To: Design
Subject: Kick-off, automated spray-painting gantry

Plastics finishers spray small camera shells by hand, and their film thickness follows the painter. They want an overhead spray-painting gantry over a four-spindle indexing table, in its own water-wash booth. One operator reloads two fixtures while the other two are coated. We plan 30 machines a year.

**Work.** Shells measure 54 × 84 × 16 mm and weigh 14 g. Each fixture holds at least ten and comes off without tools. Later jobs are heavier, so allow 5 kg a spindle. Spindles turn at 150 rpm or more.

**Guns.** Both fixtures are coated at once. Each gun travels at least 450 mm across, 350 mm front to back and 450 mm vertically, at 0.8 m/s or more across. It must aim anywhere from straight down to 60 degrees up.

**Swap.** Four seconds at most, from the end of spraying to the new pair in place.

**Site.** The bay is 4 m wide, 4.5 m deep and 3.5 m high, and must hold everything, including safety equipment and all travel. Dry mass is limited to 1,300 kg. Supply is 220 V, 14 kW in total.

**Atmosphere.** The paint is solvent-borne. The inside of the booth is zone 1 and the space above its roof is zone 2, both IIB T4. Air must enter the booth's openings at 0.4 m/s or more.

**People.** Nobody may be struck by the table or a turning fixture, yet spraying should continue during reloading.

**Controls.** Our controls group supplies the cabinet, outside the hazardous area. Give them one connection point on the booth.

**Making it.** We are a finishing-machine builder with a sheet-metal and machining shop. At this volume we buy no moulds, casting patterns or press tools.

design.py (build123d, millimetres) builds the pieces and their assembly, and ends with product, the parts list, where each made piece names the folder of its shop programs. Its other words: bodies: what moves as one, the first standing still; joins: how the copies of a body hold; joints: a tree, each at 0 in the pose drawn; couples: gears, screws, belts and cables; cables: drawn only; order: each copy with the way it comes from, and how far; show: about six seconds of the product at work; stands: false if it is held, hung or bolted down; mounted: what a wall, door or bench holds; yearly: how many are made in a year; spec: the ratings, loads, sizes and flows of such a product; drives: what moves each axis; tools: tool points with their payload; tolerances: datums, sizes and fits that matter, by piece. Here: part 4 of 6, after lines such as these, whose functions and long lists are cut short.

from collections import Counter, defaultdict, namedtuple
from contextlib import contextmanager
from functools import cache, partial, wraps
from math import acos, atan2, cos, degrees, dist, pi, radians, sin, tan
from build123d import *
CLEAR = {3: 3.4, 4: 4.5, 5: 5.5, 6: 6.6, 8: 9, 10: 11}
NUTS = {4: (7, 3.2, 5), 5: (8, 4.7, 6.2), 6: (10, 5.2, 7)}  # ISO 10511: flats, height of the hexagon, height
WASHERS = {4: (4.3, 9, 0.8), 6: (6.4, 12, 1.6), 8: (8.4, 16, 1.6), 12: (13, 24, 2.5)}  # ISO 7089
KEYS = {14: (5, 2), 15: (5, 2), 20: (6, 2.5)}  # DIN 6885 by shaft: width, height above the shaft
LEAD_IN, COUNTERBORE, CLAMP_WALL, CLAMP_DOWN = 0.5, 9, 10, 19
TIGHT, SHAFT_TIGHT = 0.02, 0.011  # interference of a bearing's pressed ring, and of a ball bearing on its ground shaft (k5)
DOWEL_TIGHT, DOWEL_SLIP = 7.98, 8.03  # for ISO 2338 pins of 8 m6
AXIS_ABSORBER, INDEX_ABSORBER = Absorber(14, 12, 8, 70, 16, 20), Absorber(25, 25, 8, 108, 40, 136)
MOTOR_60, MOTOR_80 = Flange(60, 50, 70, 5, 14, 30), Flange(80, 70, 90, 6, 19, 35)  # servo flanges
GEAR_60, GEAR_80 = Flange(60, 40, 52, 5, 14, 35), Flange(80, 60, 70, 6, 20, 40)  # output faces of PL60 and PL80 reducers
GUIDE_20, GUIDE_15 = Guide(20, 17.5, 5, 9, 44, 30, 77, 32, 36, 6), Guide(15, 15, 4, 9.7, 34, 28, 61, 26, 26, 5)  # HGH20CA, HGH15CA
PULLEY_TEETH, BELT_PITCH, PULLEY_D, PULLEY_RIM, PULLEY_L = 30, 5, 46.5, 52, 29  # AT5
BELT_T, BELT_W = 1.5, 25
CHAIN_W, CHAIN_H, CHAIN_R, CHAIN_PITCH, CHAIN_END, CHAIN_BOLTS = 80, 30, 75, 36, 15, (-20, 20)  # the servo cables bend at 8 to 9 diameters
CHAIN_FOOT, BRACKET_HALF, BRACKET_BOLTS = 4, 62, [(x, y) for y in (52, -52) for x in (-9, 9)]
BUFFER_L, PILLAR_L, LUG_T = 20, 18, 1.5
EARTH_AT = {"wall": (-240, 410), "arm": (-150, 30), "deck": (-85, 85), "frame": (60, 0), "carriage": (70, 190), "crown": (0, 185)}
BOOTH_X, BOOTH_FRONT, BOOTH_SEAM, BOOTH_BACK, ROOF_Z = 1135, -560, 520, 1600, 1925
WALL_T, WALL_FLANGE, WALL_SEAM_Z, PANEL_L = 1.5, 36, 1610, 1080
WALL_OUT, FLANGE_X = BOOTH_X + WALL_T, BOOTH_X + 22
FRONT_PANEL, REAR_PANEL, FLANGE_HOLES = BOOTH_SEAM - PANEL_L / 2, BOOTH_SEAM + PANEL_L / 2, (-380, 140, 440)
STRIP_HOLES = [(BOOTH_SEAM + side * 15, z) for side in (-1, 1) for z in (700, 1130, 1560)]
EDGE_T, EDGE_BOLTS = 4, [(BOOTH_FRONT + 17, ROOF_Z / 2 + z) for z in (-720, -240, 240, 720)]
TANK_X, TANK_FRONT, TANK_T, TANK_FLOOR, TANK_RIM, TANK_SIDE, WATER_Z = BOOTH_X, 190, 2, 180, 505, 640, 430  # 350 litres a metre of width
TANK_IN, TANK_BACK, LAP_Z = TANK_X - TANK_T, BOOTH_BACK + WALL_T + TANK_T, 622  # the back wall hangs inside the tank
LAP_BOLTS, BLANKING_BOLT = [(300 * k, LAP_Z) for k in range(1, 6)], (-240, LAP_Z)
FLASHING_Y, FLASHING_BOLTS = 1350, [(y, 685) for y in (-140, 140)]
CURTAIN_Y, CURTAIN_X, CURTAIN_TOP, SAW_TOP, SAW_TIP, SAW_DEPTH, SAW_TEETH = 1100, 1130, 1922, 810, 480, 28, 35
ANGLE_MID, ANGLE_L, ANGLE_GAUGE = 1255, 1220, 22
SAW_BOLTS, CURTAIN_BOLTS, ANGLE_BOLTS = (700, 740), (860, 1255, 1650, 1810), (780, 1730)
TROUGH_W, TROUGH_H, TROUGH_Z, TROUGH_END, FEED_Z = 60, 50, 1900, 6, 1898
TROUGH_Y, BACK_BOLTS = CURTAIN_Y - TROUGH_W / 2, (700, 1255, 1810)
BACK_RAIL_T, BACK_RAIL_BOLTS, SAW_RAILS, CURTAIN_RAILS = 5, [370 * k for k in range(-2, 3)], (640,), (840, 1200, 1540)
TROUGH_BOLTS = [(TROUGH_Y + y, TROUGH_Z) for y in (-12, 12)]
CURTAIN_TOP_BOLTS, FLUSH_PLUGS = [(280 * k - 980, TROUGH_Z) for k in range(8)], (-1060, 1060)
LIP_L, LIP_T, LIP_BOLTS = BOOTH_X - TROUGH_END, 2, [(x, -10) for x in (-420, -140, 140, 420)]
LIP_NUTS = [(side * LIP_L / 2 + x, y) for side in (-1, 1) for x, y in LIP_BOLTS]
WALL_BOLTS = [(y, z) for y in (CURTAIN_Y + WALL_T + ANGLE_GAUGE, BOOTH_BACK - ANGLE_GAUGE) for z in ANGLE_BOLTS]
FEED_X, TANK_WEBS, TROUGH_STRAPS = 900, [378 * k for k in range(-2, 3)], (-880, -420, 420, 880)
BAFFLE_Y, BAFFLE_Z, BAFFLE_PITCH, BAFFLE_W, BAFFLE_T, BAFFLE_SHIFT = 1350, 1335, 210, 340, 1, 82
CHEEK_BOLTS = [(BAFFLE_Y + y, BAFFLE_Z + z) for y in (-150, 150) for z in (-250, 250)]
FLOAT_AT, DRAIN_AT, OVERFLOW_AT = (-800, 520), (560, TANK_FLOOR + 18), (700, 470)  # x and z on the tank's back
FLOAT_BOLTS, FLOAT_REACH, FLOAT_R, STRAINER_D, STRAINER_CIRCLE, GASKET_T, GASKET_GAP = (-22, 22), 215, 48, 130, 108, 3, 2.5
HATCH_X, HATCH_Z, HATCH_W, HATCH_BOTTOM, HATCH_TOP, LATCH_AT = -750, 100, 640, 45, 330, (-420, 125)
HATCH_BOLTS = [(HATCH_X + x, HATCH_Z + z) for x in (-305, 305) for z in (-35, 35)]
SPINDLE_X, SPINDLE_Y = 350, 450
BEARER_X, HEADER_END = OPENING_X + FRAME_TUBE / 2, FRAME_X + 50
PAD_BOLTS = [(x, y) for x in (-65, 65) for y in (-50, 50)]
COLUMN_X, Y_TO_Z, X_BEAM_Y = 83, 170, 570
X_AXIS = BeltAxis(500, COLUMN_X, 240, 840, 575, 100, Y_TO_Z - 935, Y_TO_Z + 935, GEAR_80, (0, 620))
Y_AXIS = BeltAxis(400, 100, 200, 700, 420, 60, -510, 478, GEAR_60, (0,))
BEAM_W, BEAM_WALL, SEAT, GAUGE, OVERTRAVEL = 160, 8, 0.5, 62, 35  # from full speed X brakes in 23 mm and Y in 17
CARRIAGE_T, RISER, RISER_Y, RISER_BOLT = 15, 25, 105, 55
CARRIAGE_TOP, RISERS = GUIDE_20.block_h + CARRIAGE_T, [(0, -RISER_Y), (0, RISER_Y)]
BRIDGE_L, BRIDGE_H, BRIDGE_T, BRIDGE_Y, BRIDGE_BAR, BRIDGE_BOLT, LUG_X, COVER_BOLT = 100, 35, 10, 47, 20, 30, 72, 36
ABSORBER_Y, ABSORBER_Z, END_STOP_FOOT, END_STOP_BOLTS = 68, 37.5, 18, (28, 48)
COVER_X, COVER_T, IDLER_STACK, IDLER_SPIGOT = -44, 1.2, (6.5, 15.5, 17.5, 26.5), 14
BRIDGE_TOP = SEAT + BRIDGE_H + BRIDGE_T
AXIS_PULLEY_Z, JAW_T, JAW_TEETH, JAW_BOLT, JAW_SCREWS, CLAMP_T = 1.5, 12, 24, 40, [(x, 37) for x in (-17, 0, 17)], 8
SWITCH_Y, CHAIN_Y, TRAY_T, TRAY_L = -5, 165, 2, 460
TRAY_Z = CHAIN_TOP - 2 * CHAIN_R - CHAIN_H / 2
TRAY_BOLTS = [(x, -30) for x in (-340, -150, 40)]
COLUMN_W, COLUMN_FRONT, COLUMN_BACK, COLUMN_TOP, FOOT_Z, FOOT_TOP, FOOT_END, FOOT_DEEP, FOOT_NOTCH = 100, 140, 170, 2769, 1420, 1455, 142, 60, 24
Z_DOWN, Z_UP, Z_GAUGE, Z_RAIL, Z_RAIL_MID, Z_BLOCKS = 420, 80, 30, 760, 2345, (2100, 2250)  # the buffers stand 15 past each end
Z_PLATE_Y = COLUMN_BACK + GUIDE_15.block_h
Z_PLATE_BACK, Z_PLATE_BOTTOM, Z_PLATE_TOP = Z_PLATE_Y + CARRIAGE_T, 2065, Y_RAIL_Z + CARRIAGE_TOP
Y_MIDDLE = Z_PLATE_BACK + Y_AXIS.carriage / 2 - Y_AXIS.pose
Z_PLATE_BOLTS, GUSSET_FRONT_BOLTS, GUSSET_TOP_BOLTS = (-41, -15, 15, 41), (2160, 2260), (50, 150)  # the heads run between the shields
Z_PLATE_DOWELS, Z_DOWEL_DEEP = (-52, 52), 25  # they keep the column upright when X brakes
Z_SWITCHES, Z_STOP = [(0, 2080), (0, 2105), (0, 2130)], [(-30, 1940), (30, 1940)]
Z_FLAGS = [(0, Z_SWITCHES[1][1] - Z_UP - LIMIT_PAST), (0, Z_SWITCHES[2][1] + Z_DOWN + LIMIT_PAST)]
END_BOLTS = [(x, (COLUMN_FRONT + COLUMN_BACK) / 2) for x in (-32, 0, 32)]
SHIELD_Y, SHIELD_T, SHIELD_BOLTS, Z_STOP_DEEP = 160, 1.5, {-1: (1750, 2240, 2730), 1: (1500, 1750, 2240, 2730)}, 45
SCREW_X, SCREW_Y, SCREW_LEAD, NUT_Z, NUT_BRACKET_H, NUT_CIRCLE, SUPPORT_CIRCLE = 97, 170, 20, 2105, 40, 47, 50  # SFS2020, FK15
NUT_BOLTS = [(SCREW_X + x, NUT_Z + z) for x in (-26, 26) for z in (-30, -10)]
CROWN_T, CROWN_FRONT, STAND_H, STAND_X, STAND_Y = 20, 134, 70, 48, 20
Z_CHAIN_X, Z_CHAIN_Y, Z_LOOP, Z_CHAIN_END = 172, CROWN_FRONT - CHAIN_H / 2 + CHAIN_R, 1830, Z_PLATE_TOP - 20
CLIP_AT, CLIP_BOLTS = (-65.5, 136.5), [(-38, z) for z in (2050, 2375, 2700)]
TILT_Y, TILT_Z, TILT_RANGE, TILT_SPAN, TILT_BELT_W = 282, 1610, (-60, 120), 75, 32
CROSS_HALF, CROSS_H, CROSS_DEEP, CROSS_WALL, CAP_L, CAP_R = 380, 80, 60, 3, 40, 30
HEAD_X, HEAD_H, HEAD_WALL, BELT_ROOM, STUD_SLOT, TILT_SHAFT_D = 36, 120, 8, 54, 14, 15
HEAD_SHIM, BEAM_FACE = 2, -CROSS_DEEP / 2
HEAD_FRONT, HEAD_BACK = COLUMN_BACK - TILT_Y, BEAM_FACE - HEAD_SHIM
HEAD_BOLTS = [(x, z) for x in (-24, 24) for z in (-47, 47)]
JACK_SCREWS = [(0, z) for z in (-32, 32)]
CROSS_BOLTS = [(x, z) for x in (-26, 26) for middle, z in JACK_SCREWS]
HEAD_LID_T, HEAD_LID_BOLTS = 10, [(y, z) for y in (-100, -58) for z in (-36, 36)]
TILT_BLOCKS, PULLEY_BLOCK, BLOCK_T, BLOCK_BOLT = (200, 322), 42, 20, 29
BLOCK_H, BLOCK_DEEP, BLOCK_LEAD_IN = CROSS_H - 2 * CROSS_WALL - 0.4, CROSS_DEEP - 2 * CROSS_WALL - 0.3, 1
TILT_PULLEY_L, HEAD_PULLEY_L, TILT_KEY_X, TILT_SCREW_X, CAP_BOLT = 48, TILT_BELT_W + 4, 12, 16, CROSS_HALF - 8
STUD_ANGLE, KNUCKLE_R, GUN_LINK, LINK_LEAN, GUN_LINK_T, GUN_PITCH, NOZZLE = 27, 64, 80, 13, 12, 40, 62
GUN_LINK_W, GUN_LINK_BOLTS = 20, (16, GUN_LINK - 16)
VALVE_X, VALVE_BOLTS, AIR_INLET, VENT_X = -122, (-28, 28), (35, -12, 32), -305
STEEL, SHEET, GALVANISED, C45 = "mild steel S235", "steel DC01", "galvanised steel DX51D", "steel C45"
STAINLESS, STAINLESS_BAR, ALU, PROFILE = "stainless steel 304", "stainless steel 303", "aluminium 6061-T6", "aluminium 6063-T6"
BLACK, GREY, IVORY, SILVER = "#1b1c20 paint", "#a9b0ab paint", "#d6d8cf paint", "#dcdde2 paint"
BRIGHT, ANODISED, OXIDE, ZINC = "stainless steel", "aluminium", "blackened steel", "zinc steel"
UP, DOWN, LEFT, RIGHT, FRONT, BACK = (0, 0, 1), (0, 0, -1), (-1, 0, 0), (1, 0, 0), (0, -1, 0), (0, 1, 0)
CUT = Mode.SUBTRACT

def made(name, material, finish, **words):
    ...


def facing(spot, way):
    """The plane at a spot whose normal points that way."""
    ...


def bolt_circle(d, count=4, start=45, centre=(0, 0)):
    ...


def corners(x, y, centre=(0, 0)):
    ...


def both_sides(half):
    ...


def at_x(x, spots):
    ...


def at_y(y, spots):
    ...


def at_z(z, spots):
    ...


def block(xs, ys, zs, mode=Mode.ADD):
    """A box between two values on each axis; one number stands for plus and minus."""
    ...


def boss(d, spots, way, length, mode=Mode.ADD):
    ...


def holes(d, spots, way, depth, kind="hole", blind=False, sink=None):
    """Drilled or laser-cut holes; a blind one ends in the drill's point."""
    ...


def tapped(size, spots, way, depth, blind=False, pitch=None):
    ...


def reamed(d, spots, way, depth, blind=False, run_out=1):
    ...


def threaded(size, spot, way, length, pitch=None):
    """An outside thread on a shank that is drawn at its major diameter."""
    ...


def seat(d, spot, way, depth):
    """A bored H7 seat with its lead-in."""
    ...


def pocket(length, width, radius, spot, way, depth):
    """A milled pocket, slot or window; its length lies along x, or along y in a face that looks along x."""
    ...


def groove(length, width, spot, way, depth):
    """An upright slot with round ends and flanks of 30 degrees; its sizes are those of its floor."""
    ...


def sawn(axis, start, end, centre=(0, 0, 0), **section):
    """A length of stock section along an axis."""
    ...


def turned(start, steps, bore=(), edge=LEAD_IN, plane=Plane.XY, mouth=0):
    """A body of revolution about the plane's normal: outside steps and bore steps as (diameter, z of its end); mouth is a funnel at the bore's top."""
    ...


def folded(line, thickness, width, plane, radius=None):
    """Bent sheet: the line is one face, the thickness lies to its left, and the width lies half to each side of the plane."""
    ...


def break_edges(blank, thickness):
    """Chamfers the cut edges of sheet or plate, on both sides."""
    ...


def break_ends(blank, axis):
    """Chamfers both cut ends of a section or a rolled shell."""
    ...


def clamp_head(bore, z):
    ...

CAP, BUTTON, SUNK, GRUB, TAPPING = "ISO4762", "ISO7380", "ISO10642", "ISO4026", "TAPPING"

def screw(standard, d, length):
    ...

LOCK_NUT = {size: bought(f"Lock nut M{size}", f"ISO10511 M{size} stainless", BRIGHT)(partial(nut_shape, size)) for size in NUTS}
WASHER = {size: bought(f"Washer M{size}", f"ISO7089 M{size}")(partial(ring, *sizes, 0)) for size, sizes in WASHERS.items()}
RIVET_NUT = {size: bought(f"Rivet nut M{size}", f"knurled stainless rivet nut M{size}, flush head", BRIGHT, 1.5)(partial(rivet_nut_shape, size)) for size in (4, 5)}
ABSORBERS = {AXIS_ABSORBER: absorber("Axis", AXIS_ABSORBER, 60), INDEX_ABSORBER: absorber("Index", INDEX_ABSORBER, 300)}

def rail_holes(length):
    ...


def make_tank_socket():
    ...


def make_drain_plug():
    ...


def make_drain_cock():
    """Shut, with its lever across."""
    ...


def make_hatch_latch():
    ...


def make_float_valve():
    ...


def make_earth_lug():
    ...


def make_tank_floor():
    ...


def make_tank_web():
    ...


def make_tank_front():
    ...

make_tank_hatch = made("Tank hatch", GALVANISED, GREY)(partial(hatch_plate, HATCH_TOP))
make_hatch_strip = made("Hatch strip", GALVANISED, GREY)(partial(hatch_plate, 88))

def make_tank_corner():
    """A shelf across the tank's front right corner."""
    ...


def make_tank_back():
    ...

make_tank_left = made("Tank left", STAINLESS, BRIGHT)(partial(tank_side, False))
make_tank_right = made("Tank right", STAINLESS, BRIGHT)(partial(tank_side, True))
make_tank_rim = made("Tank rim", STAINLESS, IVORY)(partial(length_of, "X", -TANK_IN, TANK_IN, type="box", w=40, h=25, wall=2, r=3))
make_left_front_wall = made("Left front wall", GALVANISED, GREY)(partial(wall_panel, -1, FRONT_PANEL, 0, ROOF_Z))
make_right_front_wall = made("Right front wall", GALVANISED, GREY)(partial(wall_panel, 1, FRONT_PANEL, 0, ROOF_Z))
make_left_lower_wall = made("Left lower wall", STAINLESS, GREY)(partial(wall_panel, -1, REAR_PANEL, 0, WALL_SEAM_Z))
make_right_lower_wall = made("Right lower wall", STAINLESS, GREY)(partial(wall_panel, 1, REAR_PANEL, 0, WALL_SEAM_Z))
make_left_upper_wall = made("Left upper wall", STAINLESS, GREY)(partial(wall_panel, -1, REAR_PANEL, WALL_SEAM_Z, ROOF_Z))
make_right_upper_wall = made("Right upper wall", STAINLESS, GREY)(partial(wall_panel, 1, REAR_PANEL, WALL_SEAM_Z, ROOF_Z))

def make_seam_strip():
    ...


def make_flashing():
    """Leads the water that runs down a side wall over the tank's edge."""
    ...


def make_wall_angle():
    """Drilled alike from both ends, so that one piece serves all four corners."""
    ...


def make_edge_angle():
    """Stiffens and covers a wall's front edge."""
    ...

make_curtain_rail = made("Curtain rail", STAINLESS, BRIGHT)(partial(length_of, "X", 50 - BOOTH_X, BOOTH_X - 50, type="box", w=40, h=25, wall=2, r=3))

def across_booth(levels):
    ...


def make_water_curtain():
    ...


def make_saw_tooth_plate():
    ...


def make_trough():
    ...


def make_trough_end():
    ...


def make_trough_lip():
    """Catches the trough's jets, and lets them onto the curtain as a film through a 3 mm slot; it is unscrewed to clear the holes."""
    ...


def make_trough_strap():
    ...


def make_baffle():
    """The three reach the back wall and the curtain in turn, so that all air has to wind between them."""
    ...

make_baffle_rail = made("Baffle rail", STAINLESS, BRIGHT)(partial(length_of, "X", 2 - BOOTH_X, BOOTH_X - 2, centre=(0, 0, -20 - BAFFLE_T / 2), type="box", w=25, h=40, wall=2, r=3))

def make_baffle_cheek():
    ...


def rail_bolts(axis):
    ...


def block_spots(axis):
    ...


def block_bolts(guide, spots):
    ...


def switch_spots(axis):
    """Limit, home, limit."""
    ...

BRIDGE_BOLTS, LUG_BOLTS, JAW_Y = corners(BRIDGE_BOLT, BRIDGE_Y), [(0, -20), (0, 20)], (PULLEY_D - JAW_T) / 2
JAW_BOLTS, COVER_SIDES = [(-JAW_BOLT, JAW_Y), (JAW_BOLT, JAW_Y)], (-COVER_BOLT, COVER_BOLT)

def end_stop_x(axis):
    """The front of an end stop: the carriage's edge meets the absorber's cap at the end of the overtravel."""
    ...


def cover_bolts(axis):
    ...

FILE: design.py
def axis_beam(axis, feet, dowels=()):
    """The rails' seats are z = 0."""
    ends = [(end * axis.reach + x, y) for end in (-1, 1) for x, y in BRIDGE_BOLTS] + [(-axis.reach - LUG_X, y) for x, y in LUG_BOLTS]
    stops = [spot for x in END_STOP_BOLTS for spot in corners(end_stop_x(axis) + x, ABSORBER_Y)]
    with BuildPart() as p:
        sawn("X", axis.start, axis.end, (0, 0, SEAT - axis.high / 2), type="box", w=BEAM_W, h=axis.high, wall=BEAM_WALL, r=2)
        for side in (-1, 1):
            pocket(axis.rail + 24, 22, 11, (0, side * GAUGE, SEAT), DOWN, SEAT)
        tapped(5, at_z(SEAT, rail_bolts(axis)), DOWN, BEAM_WALL)
        tapped(6, at_z(SEAT, ends + stops), DOWN, BEAM_WALL)
        seat(47, (axis.reach, 0, SEAT), DOWN, BEAM_WALL + 1)  # the drive pulley's outer bearing floats in it
        tapped(8, at_z(SEAT, switch_spots(axis)), DOWN, BEAM_WALL, pitch=1)
        tapped(5, [(tray + x, BEAM_W / 2, z) for tray in axis.trays for x, z in TRAY_BOLTS], FRONT, BEAM_WALL)
        tapped(8, at_z(SEAT - axis.high, feet), UP, BEAM_WALL)
        if dowels:
            reamed(DOWEL_SLIP, at_z(SEAT - axis.high, dowels), UP, BEAM_WALL)
        break_ends(p.part, Axis.X)
    return p.part


make_x_beam = made("X beam", PROFILE, ANODISED)(partial(axis_beam, X_AXIS, [(Y_TO_Z + side * BEARER_X + x, y) for side in (-1, 1) for x, y in PAD_BOLTS]))
make_y_beam = made("Y beam", PROFILE, ANODISED)(partial(axis_beam, Y_AXIS, corners(RISER_Y, RISER_BOLT, (X_BEAM_Y - Y_MIDDLE, 0)), [(X_BEAM_Y - Y_MIDDLE + y, 0) for x, y in RISERS]))


def carriage_plate(axis, overhang):
    block(axis.carriage / 2, (-overhang, CHAIN_Y + BRACKET_HALF), (0, CARRIAGE_T))
    pocket(58, 32, 3, (0, 24, 0), UP, CARRIAGE_T)  # the belt clamp stands in it
    holes(CLEAR[5], at_z(0, block_bolts(GUIDE_20, block_spots(axis)) + JAW_BOLTS), UP, CARRIAGE_T)
    tapped(4, [(0, SWITCH_Y, 0)], UP, CARRIAGE_T)
    tapped(5, [(x - CHAIN_END, CHAIN_Y + y, 0) for x, y in BRACKET_BOLTS], UP, CARRIAGE_T)


@made("X carriage", ALU, ANODISED)
def make_x_carriage():
    with BuildPart() as p:
        carriage_plate(X_AXIS, RISER_Y + 15)
        holes(CLEAR[8], at_z(0, corners(RISER_BOLT, RISER_Y)), UP, CARRIAGE_T)
        reamed(DOWEL_SLIP, at_z(0, RISERS), UP, CARRIAGE_T)
        tapped(5, [(*EARTH_AT["carriage"], 0)], UP, CARRIAGE_T)
        break_edges(p.part, CARRIAGE_T)
    return p.part


Y_CARRIAGE_DOWELS = [(-Y_AXIS.carriage / 2, x - Y_TO_Z, CARRIAGE_T / 2) for x in Z_PLATE_DOWELS]


@made("Y carriage", ALU, ANODISED)
def make_y_carriage():
    front = -Y_AXIS.carriage / 2
    with BuildPart() as p:
        carriage_plate(Y_AXIS, Y_TO_Z + 60)
        tapped(6, [(front, x - Y_TO_Z, CARRIAGE_T / 2) for x in Z_PLATE_BOLTS], RIGHT, 17, blind=True)
        reamed(DOWEL_TIGHT, Y_CARRIAGE_DOWELS, RIGHT, Z_DOWEL_DEEP, blind=True, run_out=0)
        holes(CLEAR[6], [(front + y, -Y_TO_Z, 0) for y in GUSSET_TOP_BOLTS], UP, CARRIAGE_T)
        break_edges(p.part, CARRIAGE_T)
    return p.part


@made("Riser", ALU, ANODISED)
def make_riser():
    with BuildPart() as p:
        sawn("X", -BEAM_W / 2, BEAM_W / 2, (0, 0, RISER / 2), type="rect", w=RISER, h=RISER)
        holes(CLEAR[8], [(side * RISER_BOLT, 0, 0) for side in (-1, 1)], UP, RISER)
        reamed(DOWEL_TIGHT, [(0, 0, 0)], UP, RISER)
    return p.part


@made("Bridge bar", ALU, ANODISED)
def make_bridge_bar():
    with BuildPart() as p:
        sawn("X", -BRIDGE_L / 2, BRIDGE_L / 2, (0, 0, BRIDGE_H / 2), type="rect", w=BRIDGE_BAR, h=BRIDGE_H)
        holes(CLEAR[6], [(side * BRIDGE_BOLT, 0, 0) for side in (-1, 1)], UP, BRIDGE_H)
    return p.part


@made("End stop", STEEL, ZINC)
def make_end_stop():
    """Holds an absorber at the height of the carriage plate, clear of the guide blocks."""
    nose, top, end = AXIS_ABSORBER.nose, ABSORBER_Z + 11, END_STOP_BOLTS[1] + 10
    with BuildPart() as p:
        with BuildSketch(Plane.XZ) as outline:
            Polygon((0, 0), (end, 0), (end, END_STOP_FOOT), (nose, END_STOP_FOOT), (nose, top), (0, top), align=None)
            fillet(outline.vertices().sort_by_distance((nose, END_STOP_FOOT))[0], 5)
        extrude(amount=10, both=True)
        tapped(AXIS_ABSORBER.thread, [(0, 0, ABSORBER_Z - SEAT)], RIGHT, nose, pitch=1.5)
        holes(CLEAR[6], [(x, 0, END_STOP_FOOT) for x in END_STOP_BOLTS], DOWN, END_STOP_FOOT)
    return p.part


def drive_plate(gear):
    with BuildPart() as p:
        with BuildSketch():
            RectangleRounded(BRIDGE_L, 2 * BRIDGE_Y + BRIDGE_BAR, 5)
        extrude(amount=-BRIDGE_T)
        seat(gear.pilot, (0, 0, 0), DOWN, BRIDGE_T)
        holes(CLEAR[gear.screw], at_z(0, bolt_circle(gear.circle)), DOWN, BRIDGE_T)
        holes(CLEAR[6], at_z(0, BRIDGE_BOLTS), DOWN, BRIDGE_T)
        tapped(5, [(COVER_X, y, 0) for y in COVER_SIDES], DOWN, BRIDGE_T)
        break_edges(p.part, BRIDGE_T)
    return p.part


make_x_drive_plate = made("X drive plate", ALU, ANODISED)(partial(drive_plate, X_AXIS.gear))
make_y_drive_plate = made("Y drive plate", ALU, ANODISED)(partial(drive_plate, Y_AXIS.gear))


@made("Idler plate", ALU, ANODISED)
def make_idler_plate():
    with BuildPart() as p:
        with BuildSketch():
            RectangleRounded(BRIDGE_L, 2 * BRIDGE_Y + BRIDGE_BAR, 5)
        extrude(amount=-BRIDGE_T)
        for spot in at_z(0, BRIDGE_BOLTS):
            pocket(8 + CLEAR[6], CLEAR[6], CLEAR[6] / 2, spot, DOWN, BRIDGE_T + 0.5)
        reamed(IDLER_SPIGOT, [(0, 0, 0)], DOWN, BRIDGE_T)
        tapped(5, [(-BRIDGE_L / 2, 0, -BRIDGE_T / 2)], RIGHT, 18, blind=True)
    return p.part


@made("Idler pin", C45, OXIDE)
def make_idler_pin():
    """Its spigot fits the plate, and an M12 nut draws its flange up against it: 180 N m before it lifts, 55 from the belt at peak force."""
    top = BRIDGE_TOP + 15
    with BuildPart() as p:
        turned(IDLER_STACK[0] + 0.3, [(14.99, IDLER_STACK[3]), (19, AXIS_PULLEY_Z + PULLEY_L + 1), (44, BRIDGE_TOP - BRIDGE_T), (IDLER_SPIGOT - 0.03, BRIDGE_TOP - 2), (12, top)])
        threaded(12, (0, 0, top), DOWN, 14)
        tapped(6, [(0, 0, IDLER_STACK[0] + 0.3)], UP, 11, blind=True)
    return p.part


@made("Idler spacer", SHEET, OXIDE)
def make_idler_spacer():
    thickness = IDLER_STACK[2] - IDLER_STACK[1]
    with BuildPart() as p:
        boss(20, [(0, 0, 0)], UP, thickness)
        holes(15.3, [(0, 0, 0)], UP, thickness)
    return p.part


@made("Tension lug", ALU, ANODISED)
def make_tension_lug():
    high = BRIDGE_H + BRIDGE_T
    with BuildPart() as p:
        sawn("Y", -50, 50, (0, 0, -high / 2), type="rect", w=high, h=20)
        holes(CLEAR[6], at_z(0, LUG_BOLTS), DOWN, high)
        holes(CLEAR[5], [(-10, 0, -BRIDGE_T / 2)], RIGHT, 20)
        tapped(5, [(0, y, 0) for y in COVER_SIDES], DOWN, 10, blind=True)
    return p.part


@made("Belt anchor", ALU, ANODISED)
def make_belt_anchor():
    with BuildPart() as p:
        block(JAW_TEETH * BELT_PITCH / 2 + 1, JAW_T / 2, (3, GUIDE_20.block_h))
        block(25, JAW_T / 2, (3, CARRIAGE_TOP - 1))
        tapped(5, [(x, 0, GUIDE_20.block_h) for x, y in JAW_BOLTS], DOWN, 12, blind=True)
        tapped(5, at_y(JAW_T / 2, JAW_SCREWS), FRONT, JAW_T)
        for k in range(JAW_TEETH):  # gaps for the teeth of the belt's two ends, AT5
            groove(BELT_W + 4, 2.6, (BELT_PITCH * (k - (JAW_TEETH - 1) / 2), JAW_T / 2, AXIS_PULLEY_Z + PULLEY_L / 2), FRONT, 1.3)
    return p.part


@made("Belt clamp", STEEL, ZINC)
def make_belt_clamp():
    with BuildPart() as p:
        block(25, (0, CLAMP_T), (3, CARRIAGE_TOP))
        block(JAW_TEETH * BELT_PITCH / 2 + 1, (0, CLAMP_T), (3, GUIDE_20.block_h - 1))
        holes(CLEAR[5], at_y(0, JAW_SCREWS), BACK, CLAMP_T)
    return p.part


@made("Clamp shim", STAINLESS, BRIGHT)
def make_clamp_shim():
    """As thick as the belt's back, so that the screws clamp through solid metal."""
    with BuildPart() as p:
        block(25, (0, BELT_T), (GUIDE_20.block_h - 1, CARRIAGE_TOP - 1))
        holes(CLEAR[5], at_y(0, JAW_SCREWS), BACK, BELT_T)
    return p.part


def axis_cover(axis):
    start, end = -axis.reach - LUG_X - 15, axis.reach + COVER_X + 10
    with BuildPart() as p:
        folded(both_sides([(-88, -12), (-88, 0)]), COVER_T, end - start, Plane.YZ.offset((start + end) / 2))
        holes(CLEAR[5], at_z(0, cover_bolts(axis)), UP, COVER_T)
        boss(axis.gear.side + 14, [(axis.reach, 0, 0)], UP, COVER_T, CUT)
        break_edges(p.part, COVER_T)
    return p.part


make_x_cover = made("X cover", "aluminium 5052-H32", ANODISED)(partial(axis_cover, X_AXIS))
make_y_cover = made("Y cover", "aluminium 5052-H32", ANODISED)(partial(axis_cover, Y_AXIS))


@made("Chain tray", "aluminium 5052-H32", "#3c4246 paint")
def make_chain_tray():
    floor, lip = TRAY_Z - TRAY_T, CHAIN_Y + CHAIN_W / 2 + 7
    with BuildPart() as p:
        folded([(BEAM_W / 2, -18), (BEAM_W / 2, floor), (lip, floor), (lip, floor + 24)], TRAY_T, TRAY_L, Plane.YZ.offset(TRAY_BOLTS[1][0]))
        holes(CLEAR[5], at_y(BEAM_W / 2, TRAY_BOLTS), BACK, TRAY_T)
        holes(CLEAR[5], [(-CHAIN_END, CHAIN_Y + y, floor) for y in CHAIN_BOLTS], UP, TRAY_T)
        break_edges(p.part, TRAY_T)
    return p.part


# ---------------------------------------------------------------- Z axis

Z_BLOCK_SPOTS = [(side * Z_GAUGE, z) for side in (-1, 1) for z in Z_BLOCKS]
Z_RAIL_BOLTS = [(side * Z_GAUGE, Z_RAIL_MID + z) for side in (-1, 1) for z in rail_holes(Z_RAIL)]
Z_HANGER_BOLTS = [(x, Z_PLATE_TOP - CARRIAGE_T / 2) for x in Z_PLATE_BOLTS] + [(0, z) for z in GUSSET_FRONT_BOLTS]
Z_HANGER_DOWELS = [(x, Z_PLATE_TOP - CARRIAGE_T / 2) for x in Z_PLATE_DOWELS]
Z_BUFFER, SCREW_AT = (-Z_GAUGE, Z_PLATE_Y + CARRIAGE_T / 2), (SCREW_X, SCREW_Y)


@made("Z carriage", ALU, ANODISED)
def make_z_carriage():
    with BuildPart() as p:
        block((-60, SCREW_X + 35), (Z_PLATE_Y, Z_PLATE_BACK), (Z_PLATE_BOTTOM, Z_PLATE_TOP))
        block((0, Z_CHAIN_X + BRACKET_HALF), (Z_PLATE_Y, Z_PLATE_BACK), (Z_PLATE_TOP - 70, Z_PLATE_TOP))
        holes(CLEAR[4], at_y(Z_PLATE_Y, block_bolts(GUIDE_15, Z_BLOCK_SPOTS)), BACK, CARRIAGE_T)
        holes(CLEAR[6], at_y(Z_PLATE_Y, Z_HANGER_BOLTS + NUT_BOLTS), BACK, CARRIAGE_T)
        reamed(DOWEL_SLIP, at_y(Z_PLATE_Y, Z_HANGER_DOWELS), BACK, CARRIAGE_T)
        tapped(5, [(Z_CHAIN_X + x, Z_PLATE_Y, Z_CHAIN_END - CHAIN_END + z) for z, x in BRACKET_BOLTS], BACK, CARRIAGE_T)
        tapped(8, at_y(Z_PLATE_Y, Z_SWITCHES), BACK, CARRIAGE_T, pitch=1)
        tapped(5, [(*Z_BUFFER, Z_PLATE_TOP)], DOWN, 9, blind=True)
        tapped(5, [(*Z_BUFFER, Z_PLATE_BOTTOM)], UP, 9, blind=True)
        break_edges(p.part, CARRIAGE_T)
    return p.part


@made("Z gusset", ALU, ANODISED)
def make_z_gusset():
    top = Z_PLATE_TOP - CARRIAGE_T
    with BuildPart() as p:
        with BuildSketch(Plane.YZ):
            Polygon((0, top - 155), (30, top - 155), (170, top - 30), (170, top), (0, top), align=None)
        extrude(amount=CARRIAGE_T / 2, both=True)
        tapped(6, [(0, 0, z) for z in GUSSET_FRONT_BOLTS], BACK, 17, blind=True)
        tapped(6, [(0, y, top) for y in GUSSET_TOP_BOLTS], DOWN, 17, blind=True)
    return p.part


@made("Nut bracket", ALU, ANODISED)
def make_nut_bracket():
    back = Z_PLATE_Y - SCREW_Y
    with BuildPart() as p:
        sawn("X", -33, 33, (0, back - 27.5, -NUT_BRACKET_H / 2), type="rect", w=55, h=NUT_BRACKET_H)
        seat(36, (0, 0, 0), DOWN, NUT_BRACKET_H)
        tapped(6, at_z(0, bolt_circle(NUT_CIRCLE)), DOWN, 17, blind=True)
        tapped(6, [(x - SCREW_X, back, z - NUT_Z) for x, z in NUT_BOLTS], FRONT, 17, blind=True)
    return p.part


@made("Column", ALU, "#e4e6e8 paint")
def make_column():
    with BuildPart() as p:
        sawn("Z", FOOT_TOP, COLUMN_TOP, (0, (COLUMN_FRONT + COLUMN_BACK) / 2, 0), type="rect", w=COLUMN_W, h=COLUMN_BACK - COLUMN_FRONT)
        tapped(4, at_y(COLUMN_BACK, Z_RAIL_BOLTS + Z_FLAGS), FRONT, 12, blind=True)
        tapped(6, at_y(COLUMN_BACK, Z_STOP + [(x, TILT_Z + z) for x, z in HEAD_BOLTS]), FRONT, 17, blind=True)
        tapped(5, at_y(COLUMN_FRONT, CLIP_BOLTS), BACK, 11, blind=True)
        tapped(8, at_z(COLUMN_TOP, END_BOLTS), DOWN, 22, blind=True)
        tapped(8, at_z(FOOT_TOP, END_BOLTS[::2]), UP, 22, blind=True)
        for side, levels in SHIELD_BOLTS.items():
            tapped(4, [(side * COLUMN_W / 2, SHIELD_Y, z) for z in levels], (-side, 0, 0), 10, blind=True)
    return p.part


@made("Column foot", ALU, "#e4e6e8 paint")
def make_column_foot():
    middle, heads = (FOOT_Z + FOOT_TOP) / 2, at_z(FOOT_Z, END_BOLTS[::2])
    with BuildPart() as p:
        sawn("X", -COLUMN_W / 2, FOOT_END, (0, COLUMN_FRONT + FOOT_DEEP / 2, middle), type="rect", w=FOOT_DEEP, h=FOOT_TOP - FOOT_Z)
        seat(32, (*SCREW_AT, FOOT_TOP), DOWN, 11)  # the screw's loose end: its bearing floats 2 mm
        pocket(26, 26, 13, (*SCREW_AT, FOOT_TOP), DOWN, 24)
        for z, way in ((FOOT_TOP, DOWN), (FOOT_Z, UP)):  # the rear corner clears the tilt servo
            pocket(2 * FOOT_NOTCH, 2 * FOOT_NOTCH, 11, (-COLUMN_W / 2, COLUMN_BACK + FOOT_NOTCH, z), way, middle - FOOT_Z + 0.5)
        holes(10, [(FOOT_END, SCREW_Y, middle)], LEFT, FOOT_END - SCREW_X - 8)  # drains the bearing's pocket
        holes(CLEAR[8], heads, UP, FOOT_TOP - FOOT_Z)
        holes(14, heads, UP, COUNTERBORE, "counterbore")
        tapped(5, [(65 * k, COLUMN_FRONT, FOOT_TOP - 12) for k in range(3)], BACK, 10, blind=True)  # for the setting gauge
    return p.part


@made("Column crown", ALU, ANODISED)
def make_column_crown():
    with BuildPart() as p:
        sawn("X", -COLUMN_W / 2, Z_CHAIN_X + CHAIN_W / 2, (0, CROWN_FRONT + 40, -CROWN_T / 2), type="rect", w=80, h=CROWN_T)
        seat(40, (*SCREW_AT, 0), DOWN, CROWN_T)
        holes(CLEAR[8], at_z(0, END_BOLTS), DOWN, CROWN_T)
        tapped(5, at_z(0, bolt_circle(SUPPORT_CIRCLE, centre=SCREW_AT) + [EARTH_AT["crown"]]), DOWN, CROWN_T)
        tapped(6, at_z(0, corners(STAND_X, STAND_Y, SCREW_AT)), DOWN, CROWN_T)
        tapped(5, [(Z_CHAIN_X + x, CROWN_FRONT, -CROWN_T / 2) for x in CHAIN_BOLTS], BACK, 11, blind=True)
        break_ends(p.part, Axis.X)
    return p.part


@made("Motor stand", ALU, ANODISED)
def make_motor_stand():
    with BuildPart() as p:
        sawn("Y", -30, 30, (0, 0, STAND_H / 2), type="rect", w=STAND_H, h=15)
        holes(7.5, [(0, side * STAND_Y, 0) for side in (-1, 1)], UP, STAND_H)
    return p.part


@made("Z motor plate", ALU, ANODISED)
def make_z_motor_plate():
    with BuildPart() as p:
        sawn("X", -STAND_X - 9, STAND_X + 9, (0, 0, -BRIDGE_T / 2), type="rect", w=90, h=BRIDGE_T)
        seat(MOTOR_80.pilot, (0, 0, 0), DOWN, BRIDGE_T)
        tapped(MOTOR_80.screw, at_z(0, bolt_circle(MOTOR_80.circle)), DOWN, BRIDGE_T)
        holes(CLEAR[6], at_z(0, corners(STAND_X, STAND_Y)), DOWN, BRIDGE_T)
        break_ends(p.part, Axis.X)
    return p.part


@made("Z stop", ALU, ANODISED)
def make_z_stop():
    with BuildPart() as p:
        sawn("X", -45, 45, (0, Z_STOP_DEEP / 2, Z_STOP[0][1]), type="rect", w=Z_STOP_DEEP, h=20)
        holes(CLEAR[6], at_y(0, Z_STOP), BACK, Z_STOP_DEEP)
    return p.part


def rail_shield(side):
    levels = SHIELD_BOLTS[side]
    with BuildPart() as p:
        block(SHIELD_T / 2, (SHIELD_Y - 8, Z_PLATE_Y - 2), (levels[0] - 42, COLUMN_TOP - 3))
        holes(CLEAR[4], [(-SHIELD_T / 2, SHIELD_Y, z) for z in levels], RIGHT, SHIELD_T)
        break_edges(p.part, SHIELD_T)
    return p.part


make_left_shield = made("Left shield", "aluminium 5052-H32", BLACK)(partial(rail_shield, -1))
make_right_shield = made("Right shield", "aluminium 5052-H32", BLACK)(partial(rail_shield, 1))

# ---------------------------------------------------------------- Head


@made("Head housing", ALU, BLACK)
def make_head_housing():
    with BuildPart() as p:
        sawn("X", -HEAD_X, HEAD_X, (0, (HEAD_FRONT + HEAD_BACK) / 2, 0), type="rect", w=HEAD_BACK - HEAD_FRONT, h=HEAD_H)
        pocket(96, BELT_ROOM, 11, (HEAD_X, 21 - TILT_SPAN, 0), LEFT, 2 * HEAD_X - HEAD_WALL)
        seat(GEAR_60.pilot, (-HEAD_X, -TILT_SPAN, 0), RIGHT, HEAD_WALL)
        holes(CLEAR[5], at_x(-HEAD_X, bolt_circle(GEAR_60.circle, centre=(-TILT_SPAN, 0))), RIGHT, HEAD_WALL)
        holes(CLEAR[6], at_y(HEAD_BACK, HEAD_BOLTS), FRONT, (HEAD_BACK - HEAD_FRONT) / 2)
        holes(9, at_y(HEAD_FRONT, HEAD_BOLTS), BACK, (HEAD_BACK - HEAD_FRONT) / 2, blind=True)
        tapped(5, at_y(HEAD_BACK, CROSS_BOLTS), FRONT, 15, blind=True)
        tapped(4, at_x(HEAD_X, HEAD_LID_BOLTS), LEFT, 12, blind=True)
    return p.part


@made("Head lid", ALU, BLACK)
def make_head_lid():
    """Carries the outer bearing of the gearbox's pulley."""
    with BuildPart() as p:
        block((0, HEAD_LID_T), (HEAD_FRONT + 1, HEAD_BACK - 1), HEAD_H / 2 - 1)
        seat(37, (0, -TILT_SPAN, 0), RIGHT, 7.5)
        holes(CLEAR[4], at_x(0, HEAD_LID_BOLTS), RIGHT, HEAD_LID_T)
    return p.part


@made("Head shim", STAINLESS, BRIGHT)
def make_head_shim():
    """Slid in once the jack screws have tensioned the tilt belt, and made up with 0.05 foils to suit the gap."""
    with BuildPart() as p:
        block(10, (0, HEAD_SHIM), 6)
        pocket(30, CLEAR[5], CLEAR[5] / 2, (CLEAR[5] / 2 - 15, 0, 0), BACK, HEAD_SHIM)
    return p.part

@made("Crossbeam", PROFILE, BLACK)
def make_crossbeam():
    back, blocks = CROSS_DEEP / 2, [(side * x, -BLOCK_BOLT) for side in (-1, 1) for x in TILT_BLOCKS]
    with BuildPart() as p:
        sawn("X", -CROSS_HALF, CROSS_HALF, type="box", w=CROSS_DEEP, h=CROSS_H, wall=CROSS_WALL, r=2)
        pocket(TILT_PULLEY_L + 4, BELT_ROOM, 7, (0, -back, 0), BACK, CROSS_WALL + 1)  # the belt's window
        for side in (-1, 1):
            pocket(290, 4, 2, (side * 188, -back, 3), BACK, 0.8)  # the line along the face
            pocket(STUD_SLOT, 78, STUD_SLOT / 2, (side * SPINDLE_X, -back, -11), BACK, back + 1)  # its ends stop the tilt
            pocket(STUD_SLOT, 42, STUD_SLOT / 2, (side * SPINDLE_X, back, -30), FRONT, back + 1)
            holes(16, [(side * SPINDLE_X, back, 14.5)], FRONT, CROSS_WALL)  # for the stud's screw
            holes(CLEAR[5], at_y(side * back, blocks), (0, -side, 0), CROSS_WALL)
            holes(4, [(x, 0, side * CROSS_H / 2) for x in (-CAP_BOLT, CAP_BOLT)], (0, 0, -side), CROSS_WALL)
        holes(CLEAR[5], at_y(-back, CROSS_BOLTS), BACK, CROSS_WALL)
        holes(7, at_y(-back, JACK_SCREWS), BACK, CROSS_WALL)
        holes(9.5, at_y(back, CROSS_BOLTS + JACK_SCREWS), FRONT, CROSS_WALL)
        holes(CLEAR[5], at_y(back, corners(PULLEY_BLOCK, BLOCK_BOLT)), FRONT, CROSS_WALL)
        tapped(8, [(VENT_X, 0, -CROSS_H / 2)], UP, CROSS_WALL, pitch=1)
        holes(6, [(VALVE_X + x, 0, CROSS_H / 2) for x in VALVE_BOLTS], DOWN, CROSS_WALL)
    return p.part


@made("Beam cap", "PA12", "#1b1c20 plastic")
def make_beam_cap():
    with BuildPart() as p:
        block((0, CAP_L), CROSS_DEEP / 2, CROSS_H / 2)
        fillet(p.edges().filter_by(Axis.Y).group_by(Axis.X)[-1], CAP_R)
        block((-15, 0), CROSS_DEEP / 2 - CROSS_WALL - 0.25, CROSS_H / 2 - CROSS_WALL - 0.25)
        chamfer(p.edges().group_by(Axis.X)[0], 1)
        block((-15, 22), 22, 28, CUT)
        holes(2.8, [(CAP_BOLT - CROSS_HALF, 0, -CROSS_H / 2)], UP, CROSS_H)
    return p.part


def block_outline():
    with BuildSketch() as outline:
        RectangleRounded(BLOCK_H, BLOCK_DEEP, 3)
    return outline.sketch


def bearing_block(sealed):
    """Slides into the crossbeam; x is up, and the bearing sits on +z."""
    with BuildPart() as p:
        extrude(block_outline(), BLOCK_T / 2, both=True)
        chamfer(p.edges().filter_by(Plane.XY), BLOCK_LEAD_IN)
        seat(32 - TIGHT, (0, 0, BLOCK_T / 2), DOWN, 9)
        seat(26, (0, 0, -BLOCK_T / 2), UP, BLOCK_T - 9)
        for side in (-1, 1):
            tapped(5, [(x, side * BLOCK_DEEP / 2, 0) for x in ([-BLOCK_BOLT] if sealed else [-BLOCK_BOLT, BLOCK_BOLT])], (0, -side, 0), 11, blind=True)
            if not sealed:
                pocket(20, 10, 4, (BLOCK_H / 2, 0, side * BLOCK_T / 2), (0, 0, -side), BLOCK_T / 2 + 0.5)  # passes the valves' rivet nuts
    return p.part


make_tilt_bearing_block = made("Tilt bearing block", ALU, ANODISED)(partial(bearing_block, True))
make_pulley_bearing_block = made("Pulley bearing block", ALU, ANODISED)(partial(bearing_block, False))


@made("Tilt shaft", C45, OXIDE)
def make_tilt_shaft():
    with BuildPart() as p:
        sawn("Z", 0.5, SPINDLE_X + 12, type="round", d=TILT_SHAFT_D)
        chamfer(p.edges().filter_by(GeomType.CIRCLE), 1)
        pocket(5, 18, 2.5, (TILT_SHAFT_D / 2, 0, TILT_KEY_X), LEFT, 3)
        holes(6.1, [(TILT_SHAFT_D / 2, 0, SPINDLE_X)], LEFT, TILT_SHAFT_D)
    return p.part


@made("Stud hub", ALU, BLACK)
def make_stud_hub():
    with BuildPart() as p:
        turned(-12, [(36, 12)], [(TILT_SHAFT_D + 0.03, 12)])
        holes(12.1, [(18, 0, 0)], LEFT, 18)
        holes(CLEAR[6], [(-18, 0, 0)], RIGHT, 18)
        holes(11, [(-18, 0, 0)], RIGHT, 6, "counterbore")
    return p.part


@made("Gun stud", STAINLESS_BAR, BRIGHT)
def make_gun_stud():
    with BuildPart() as p:
        turned(TILT_SHAFT_D / 2, [(12, KNUCKLE_R - 12), (30, KNUCKLE_R + 12)], edge=1)
        tapped(6, [(0, 0, TILT_SHAFT_D / 2)], UP, 13, blind=True)
        reamed(11.98, [(-15, 0, KNUCKLE_R)], RIGHT, 30)
    return p.part


@made("Gun link", ALU, ANODISED)
def make_gun_link():
    """One slit joins both eyes, and two screws draw them shut on their pins."""
    with BuildPart() as p:
        with BuildSketch():
            with Locations((GUN_LINK / 2, 0)):
                SlotCenterToCenter(GUN_LINK, GUN_LINK_W)
        extrude(amount=GUN_LINK_T / 2, both=True)
        reamed(12.02, [(x, 0, GUN_LINK_T / 2) for x in (0, GUN_LINK)], DOWN, GUN_LINK_T)
        for side in (-1, 1):
            pocket(GUN_LINK, 3, 1.5, (GUN_LINK / 2, 0, side * GUN_LINK_T / 2), (0, 0, -side), GUN_LINK_T / 2 + 0.5)
        holes(CLEAR[5], [(x, -GUN_LINK_W / 2, 0) for x in GUN_LINK_BOLTS], BACK, 8.5)
        tapped(5, [(x, GUN_LINK_W / 2, 0) for x in GUN_LINK_BOLTS], FRONT, 8.5)
    return p.part


# ---------------------------------------------------------------- Places, joins and the order of assembly

PLACES, BODIES, JOINS, JOINTS, COUPLES, DRIVES, TOOLS, ANCHORED, ORDER = defaultdict(list), defaultdict(list), [], [], [], [], [], [], []
Bench = namedtuple("Bench", "frame body steps")
BENCH, HERE, LUGS = [Bench(Location(), "booth", ORDER)], Location(), {}


def located(place):
    return BENCH[-1].frame * (place.location if isinstance(place, Plane) else place)


def point(spot):
    return [round(v, 3) for v in located(Pos(spot)).position]


def direction(way):
    return [round(v, 6) for v in (located(Pos(way)).position - BENCH[-1].frame.position).normalized()]


def shift(move):
    return [round(v * Vector(move).length, 3) for v in direction(move)]


def place_of(copy):
    piece, number = copy.rsplit("-", 1)
    return PLACES[piece][int(number) - 1]


@contextmanager
def within(place=HERE, body=None, steps=None):
    """What follows is placed in this frame, and moves with this body."""
    BENCH.append(Bench(located(place), body or BENCH[-1].body, BENCH[-1].steps if steps is None else steps))
    yield
    BENCH.pop()


def step(names, way, travel, **words):
    BENCH[-1].steps.append({"put": names, **(words or {"from": direction(way), "travel": travel})})
    return names


@contextmanager
def aside(group, way=UP, travel=60, place=HERE, body=None, **words):
    """What follows is built on the bench, and then put in as one."""
    steps = []
    with within(place, body, steps):
        yield
    BENCH[-1].steps.append({"group": group, "steps": steps})
    step(["@" + group], way, travel, **words)


def copy_of(make, place, body=None):
    PLACES[make.piece].append(located(place))
    name = f"{make.piece}-{len(PLACES[make.piece])}"
    BODIES[body or BENCH[-1].body].append(name)
    return name


def put(make, place=HERE, way=UP, travel=60, body=None, **words):
    return step([copy_of(make, place, body)], way, travel, **words)[0]


def put_all(make, places, way=UP, travel=60, **words):
    return step([copy_of(make, place) for place in places], way, travel, **words)


def put_unit(makers, bodies, place=HERE, way=UP, travel=60):
    """The fixed and moving parts of one bought unit."""
    return step([copy_of(make, place, body) for make, body in zip(makers, bodies)], way, travel)


def stand(make, spots, way, travel=40, **words):
    """Copies whose own z points that way, and which come from there."""
    return put_all(make, [facing(spot, way) for spot in spots], way, travel, **words)


def round_about(way, travel, moves):
    """The way out of a tight place: straight, and then by these moves."""
    return {"path": [shift(move) for move in (Vector(way) * travel, *moves)]} if moves else {}


def screws(standard, d, length, spots, way, clear=20, washer=False, **words):
    """All screws and set screws on the gantry and the table are set with medium thread-locker."""
    if washer:
        stand(WASHER[d], spots, way, length + clear, **words)
        spots = [Vector(spot) + Vector(way) * WASHERS[d][2] for spot in spots]
    return step([copy_of(screw(standard, d, length), facing(spot, way)) for spot in spots], way, length + clear, **words)


def bolts(d, grip, spots, way, standard=BUTTON, head_moves=(), nut_moves=()):
    """Screws through sheet, with lock nuts behind it."""
    screws(standard, d, next(length for length in (10, 12, 16, 20) if length > grip + NUTS[d][2]), spots, way, **round_about(way, 50, head_moves))
    stand(LOCK_NUT[d], [Vector(spot) - Vector(way) * grip for spot in spots], -Vector(way), **round_about(-Vector(way), 80, nut_moves))


def rivet_nuts(size, wall, spots, way):
    join("crimp", wall, *stand(RIVET_NUT[size], spots, way))


def clamp_screw(bore, z, body):
    with within(body=body):
        screws(CAP, 4, 12, [clamp_head(bore, z)], BACK, 50)


def fit_lug(name, place, length=8):
    with within(place):
        LUGS[name] = put(make_earth_lug, travel=20)
        screws(BUTTON, 5, length, [(0, 0, LUG_T)], UP)


def fit_earth(name, origin, way=UP):
    fit_lug(name, Pos(origin) * facing((*EARTH_AT[name], 0), way).location)


def fit_absorber(size, place):
    """Its cap looks along the place's z; it is screwed in from behind."""
    with within(place):
        put_unit(ABSORBERS[size], [None, None], way=DOWN, travel=size.nose + size.stroke + size.cap + 5)


def rail_screws(size, length, spots, way, blocks, along):
    """The blocks are pushed along the rails for the screws that lie under them."""
    covered = [spot for spot in spots if any((Vector(point(spot)) - place_of(name).position).length < 45 for name in blocks)]
    screws(CAP, size, length, [spot for spot in spots if spot not in covered], way)
    screws(CAP, size, length, covered, way)
    BENCH[-1].steps[-1]["aside"] = {name: shift(along) for name in blocks}


def join(kind, first, *others):
    JOINS.extend([first, other, kind] for other in others)


def joint(name, kind, moves, axis=UP, at=(0, 0, 0), **words):
    JOINTS.append({"name": name, "type": kind, "on": BENCH[-1].body, "moves": moves, "at": point(at), "axis": direction(axis), **words})


def fit_servo(motor, rotor_body, plugs=()):
    """On the face z = 0, with its shaft toward -z."""
    parts = step([copy_of(motor.case, HERE), copy_of(motor.rotor, HERE, rotor_body), *plugs], UP, 60)[:2]
    screws(CAP, motor.flange.screw, 16, at_z(7, bolt_circle(motor.flange.circle)), UP)
    return parts


def fit_gearmotor(axis, output, gearbox, motor, plate, head, rating, turn=0, socket=0, length=None):
    """A reducer on the face z = 0 of a plate, and its servo; output names the hinge and body of its shaft."""
    rotor_body, gear = f"{axis} rotor", gearbox.gear
    case, sun, shaft = step([copy_of(gearbox.case, HERE), copy_of(gearbox.sun, gearbox.input, rotor_body), copy_of(gearbox.output, Rot(0, 0, turn), output)], UP, 60)
    screws(head, gear.screw, length or plate + 10, at_z(-plate, bolt_circle(gear.circle)), DOWN)
    with within(gearbox.input):
        with within(Pos(0, 0, gearbox.length) * Rot(0, 0, socket)):
            stator, rotor = fit_servo(motor, rotor_body)
            joint(rotor_body, "hinge", rotor_body)
        clamp_screw(motor.flange.shaft, gearbox.length - CLAMP_DOWN, rotor_body)
    join("clamp", sun, rotor)
    joint(output, "hinge", output)
    COUPLES.append({"follows": rotor_body, "drive": output, "ratio": gearbox.ratio, "between": [sun, shaft], "unit": True})
    DRIVES.append({"joint": axis, "by": [stator, rotor], **rating})


def key_screw(place, bore, screw_z, body, length=8):
    with within(place, body):
        screws(GRUB, 5, length, [(bore / 2 + KEYS[bore][1] + length, 0, screw_z)], RIGHT)


def fit_keyed(make, place, way, bore, screw_z, body=None, length=8):
    """A pulley or pinion, with the set screw on its key."""
    name = put(make, place, way, 60, body)
    key_screw(place, bore, screw_z, body, length)
    return name


def fit_outboard(make, rings, journal, place, bore, screw_z, body):
    """A pulley with a bearing pressed on its hub, which takes the belt's pull off the gearbox's shaft."""
    d, width, shoulder, length = journal
    with aside(f"{body} and bearing", DOWN, 80, place):
        name = put(make, body=body)
        join("press", name, put_unit(rings, [body, None], Pos(0, 0, -length - width), DOWN)[0])
    key_screw(place, bore, screw_z, body)
    return name


def build_tank():
    floor = put(make_tank_floor)
    join("weld", floor, *put_all(make_tank_web, [Pos(x, 0, 0) for x in TANK_WEBS], DOWN))
    front, back = put(make_tank_front, way=FRONT), put(make_tank_back, way=BACK)
    sides = put(make_tank_left, Pos(-TANK_X, 0, 0), LEFT), put(make_tank_right, Pos(TANK_IN, 0, 0), RIGHT)
    join("weld", floor, front, back, *sides)  # TIG, watertight
    join("weld", front, *sides, put(make_tank_rim, Pos(0, TANK_FRONT - 20, TANK_RIM - 12.5), FRONT))
    join("weld", put(make_tank_corner), front, sides[1])
    join("weld", back, *sides, *stand(make_tank_socket, at_y(TANK_BACK, [DRAIN_AT, OVERFLOW_AT]), BACK))
    stand(make_drain_cock, at_y(TANK_BACK, [DRAIN_AT]), BACK)
    put(make_tank_hatch, way=FRONT)
    put(make_hatch_strip, Pos(0, -TANK_T, 0), FRONT)
    stand(make_hatch_latch, at_y(TANK_FRONT, [LATCH_AT]), FRONT)
    screws(TAPPING, 4.8, 13, at_y(TANK_FRONT - TANK_T, HATCH_BOLTS[1::2]) + at_y(TANK_FRONT - 2 * TANK_T, HATCH_BOLTS[::2] + [LATCH_AT]), FRONT)
    put(make_float_valve, Pos(FLOAT_AT[0], TANK_BACK - TANK_T, FLOAT_AT[1]), FRONT)
    screws(BUTTON, 5, 8, [(FLOAT_AT[0] + x, TANK_BACK, FLOAT_AT[1]) for x in FLOAT_BOLTS], BACK)


def build_walls():
    walls = {-1: (make_left_lower_wall, make_left_upper_wall, make_left_front_wall), 1: (make_right_lower_wall, make_right_upper_wall, make_right_front_wall)}
    for side, panels in walls.items():
        out = (side, 0, 0)
        lower, upper, front = [put(panel, way=out) for panel in panels]
        ANCHORED.extend([lower, front])
        bolts(5, 2 * WALL_T, [(side * FLANGE_X, REAR_PANEL + y, WALL_SEAM_Z + WALL_T) for y in FLANGE_HOLES], UP)
        put(make_seam_strip, Pos(side * (WALL_OUT + 1), 0, 0), out)
        bolts(5, WALL_T + 2, at_x(side * BOOTH_X, STRIP_HOLES), (-side, 0, 0))
        put(make_edge_angle, Plane((side * WALL_OUT, BOOTH_FRONT, ROOF_Z / 2), out, (0, 0, side)), out)
        bolts(5, WALL_T + EDGE_T, at_x(side * BOOTH_X, EDGE_BOLTS), (-side, 0, 0))
        join("glue", lower, "Tank right-1" if side > 0 else "Tank left-1")  # polyurethane sealant
        if side > 0:
            LUGS["tank"], = stand(make_earth_lug, at_x(WALL_OUT, LAP_BOLTS[:1]), out)
        else:
            bolts(5, WALL_T, at_x(-BOOTH_X, [BLANKING_BOLT]), RIGHT)
        for spots, lug in ((LAP_BOLTS[:1], LUG_T * (side > 0)), (LAP_BOLTS[1:], 0)):
            bolts(5, TANK_T + WALL_T + lug, at_x(side * TANK_IN, spots), (-side, 0, 0))
        with within(Plane((side * BOOTH_X, FLASHING_Y, 0), out, UP)):
            join("glue", put(make_flashing, way=LEFT), lower)  # polyurethane sealant
            bolts(5, 2 * WALL_T, at_x(-WALL_T, FLASHING_BOLTS), LEFT)
        put_all(make_wall_angle, [Plane((side * BOOTH_X, y, ANGLE_MID), (-side, 0, 0), (0, 0, -side * toward)) for y, toward in ((CURTAIN_Y + WALL_T, 1), (BOOTH_BACK, -1))], (-side, 0, 0))
        screws(BUTTON, 6, 10, at_x(side * WALL_OUT, WALL_BOLTS), out)
    with aside("baffle pack", UP, 900):
        places = [Pos(0, BAFFLE_Y, BAFFLE_Z + BAFFLE_PITCH * (k - 1)) * Rot(0, 0, 180 * k) * Pos(0, BAFFLE_SHIFT, 0) * Rot(15, 0, 0) for k in range(3)]
        cheeks = [put(make_baffle_cheek, Pos(1 - BOOTH_X, 0, 0))]
        baffles = put_all(make_baffle, places, RIGHT)
        rails = put_all(make_baffle_rail, places, RIGHT)
        for baffle, rail in zip(baffles, rails):
            join("weld", baffle, rail)
        for cheek in cheeks + [put(make_baffle_cheek, Pos(BOOTH_X - 1, 0, 0), RIGHT)]:
            join("weld", cheek, *baffles, *rails)
    for side in (-1, 1):
        for row, rise in ((CHEEK_BOLTS[::2], -100), (CHEEK_BOLTS[1::2], 100)):
            bolts(5, WALL_T + 2, at_x(side * WALL_OUT, row), (side, 0, 0), nut_moves=[(0, 0, rise), (0, 600, 0)])


def build_curtain():
    for sheet, levels, rails in ((make_saw_tooth_plate, SAW_BOLTS, SAW_RAILS), (make_water_curtain, CURTAIN_BOLTS, CURTAIN_RAILS)):
        with aside(sheet.piece.lower(), path=[[0, -60, 0], [0, 0, 1500]]):
            join("weld", put(sheet), *put_all(make_curtain_rail, [Pos(0, CURTAIN_Y + WALL_T + 20, z) for z in rails], BACK))  # TIG stitches
        screws(BUTTON, 6, 10, at_y(CURTAIN_Y, across_booth(levels)), FRONT)


def build_trough():
    with aside("trough", FRONT, 100, Pos(0, TROUGH_Y, TROUGH_Z)):
        trough = put(make_trough)
        join("weld", trough, *(put(make_trough_end, Pos(side * (BOOTH_X - TROUGH_END / 2), 0, 0), (side, 0, 0)) for side in (-1, 1)))
        join("weld", trough, *put_all(make_trough_strap, [Pos(x, -TROUGH_W / 2, 0) for x in TROUGH_STRAPS], FRONT))
        flush = [(x, TROUGH_W / 2, 0) for x in FLUSH_PLUGS]
        join("weld", trough, *stand(make_tank_socket, flush, BACK))
        stand(make_drain_plug, flush, BACK)
        rivet_nuts(5, trough, [(x, TROUGH_W / 2, 0) for x, z in CURTAIN_TOP_BOLTS], BACK)
        rivet_nuts(5, trough, at_z(-TROUGH_H / 2, LIP_NUTS), DOWN)
        for side in (-1, 1):
            put(make_trough_lip, Pos(side * LIP_L / 2, 0, -TROUGH_H / 2), DOWN)
        screws(BUTTON, 5, 12, at_z(-TROUGH_H / 2 - LIP_T, LIP_NUTS), DOWN)
    join("glue", trough, "Feed spout-1", "Water curtain-1")  # polyurethane sealant, also on the screws
    screws(BUTTON, 5, 12, at_y(CURTAIN_Y + WALL_T, CURTAIN_TOP_BOLTS), BACK)
    for side in (-1, 1):
        screws(BUTTON, 6, 10, at_x(side * WALL_OUT, TROUGH_BOLTS), (side, 0, 0))


def fit_valve(valve, pipe, d, place, middle):
    """Pipe, valve and pipe along the place's z, solvent-cemented; gives the two pipes."""
    with within(place):
        first, body, second = put(pipe), put(valve, Pos(0, 0, middle)), put(pipe, Pos(0, 0, middle + d))
    join("glue", body, first, second)
    return first, second
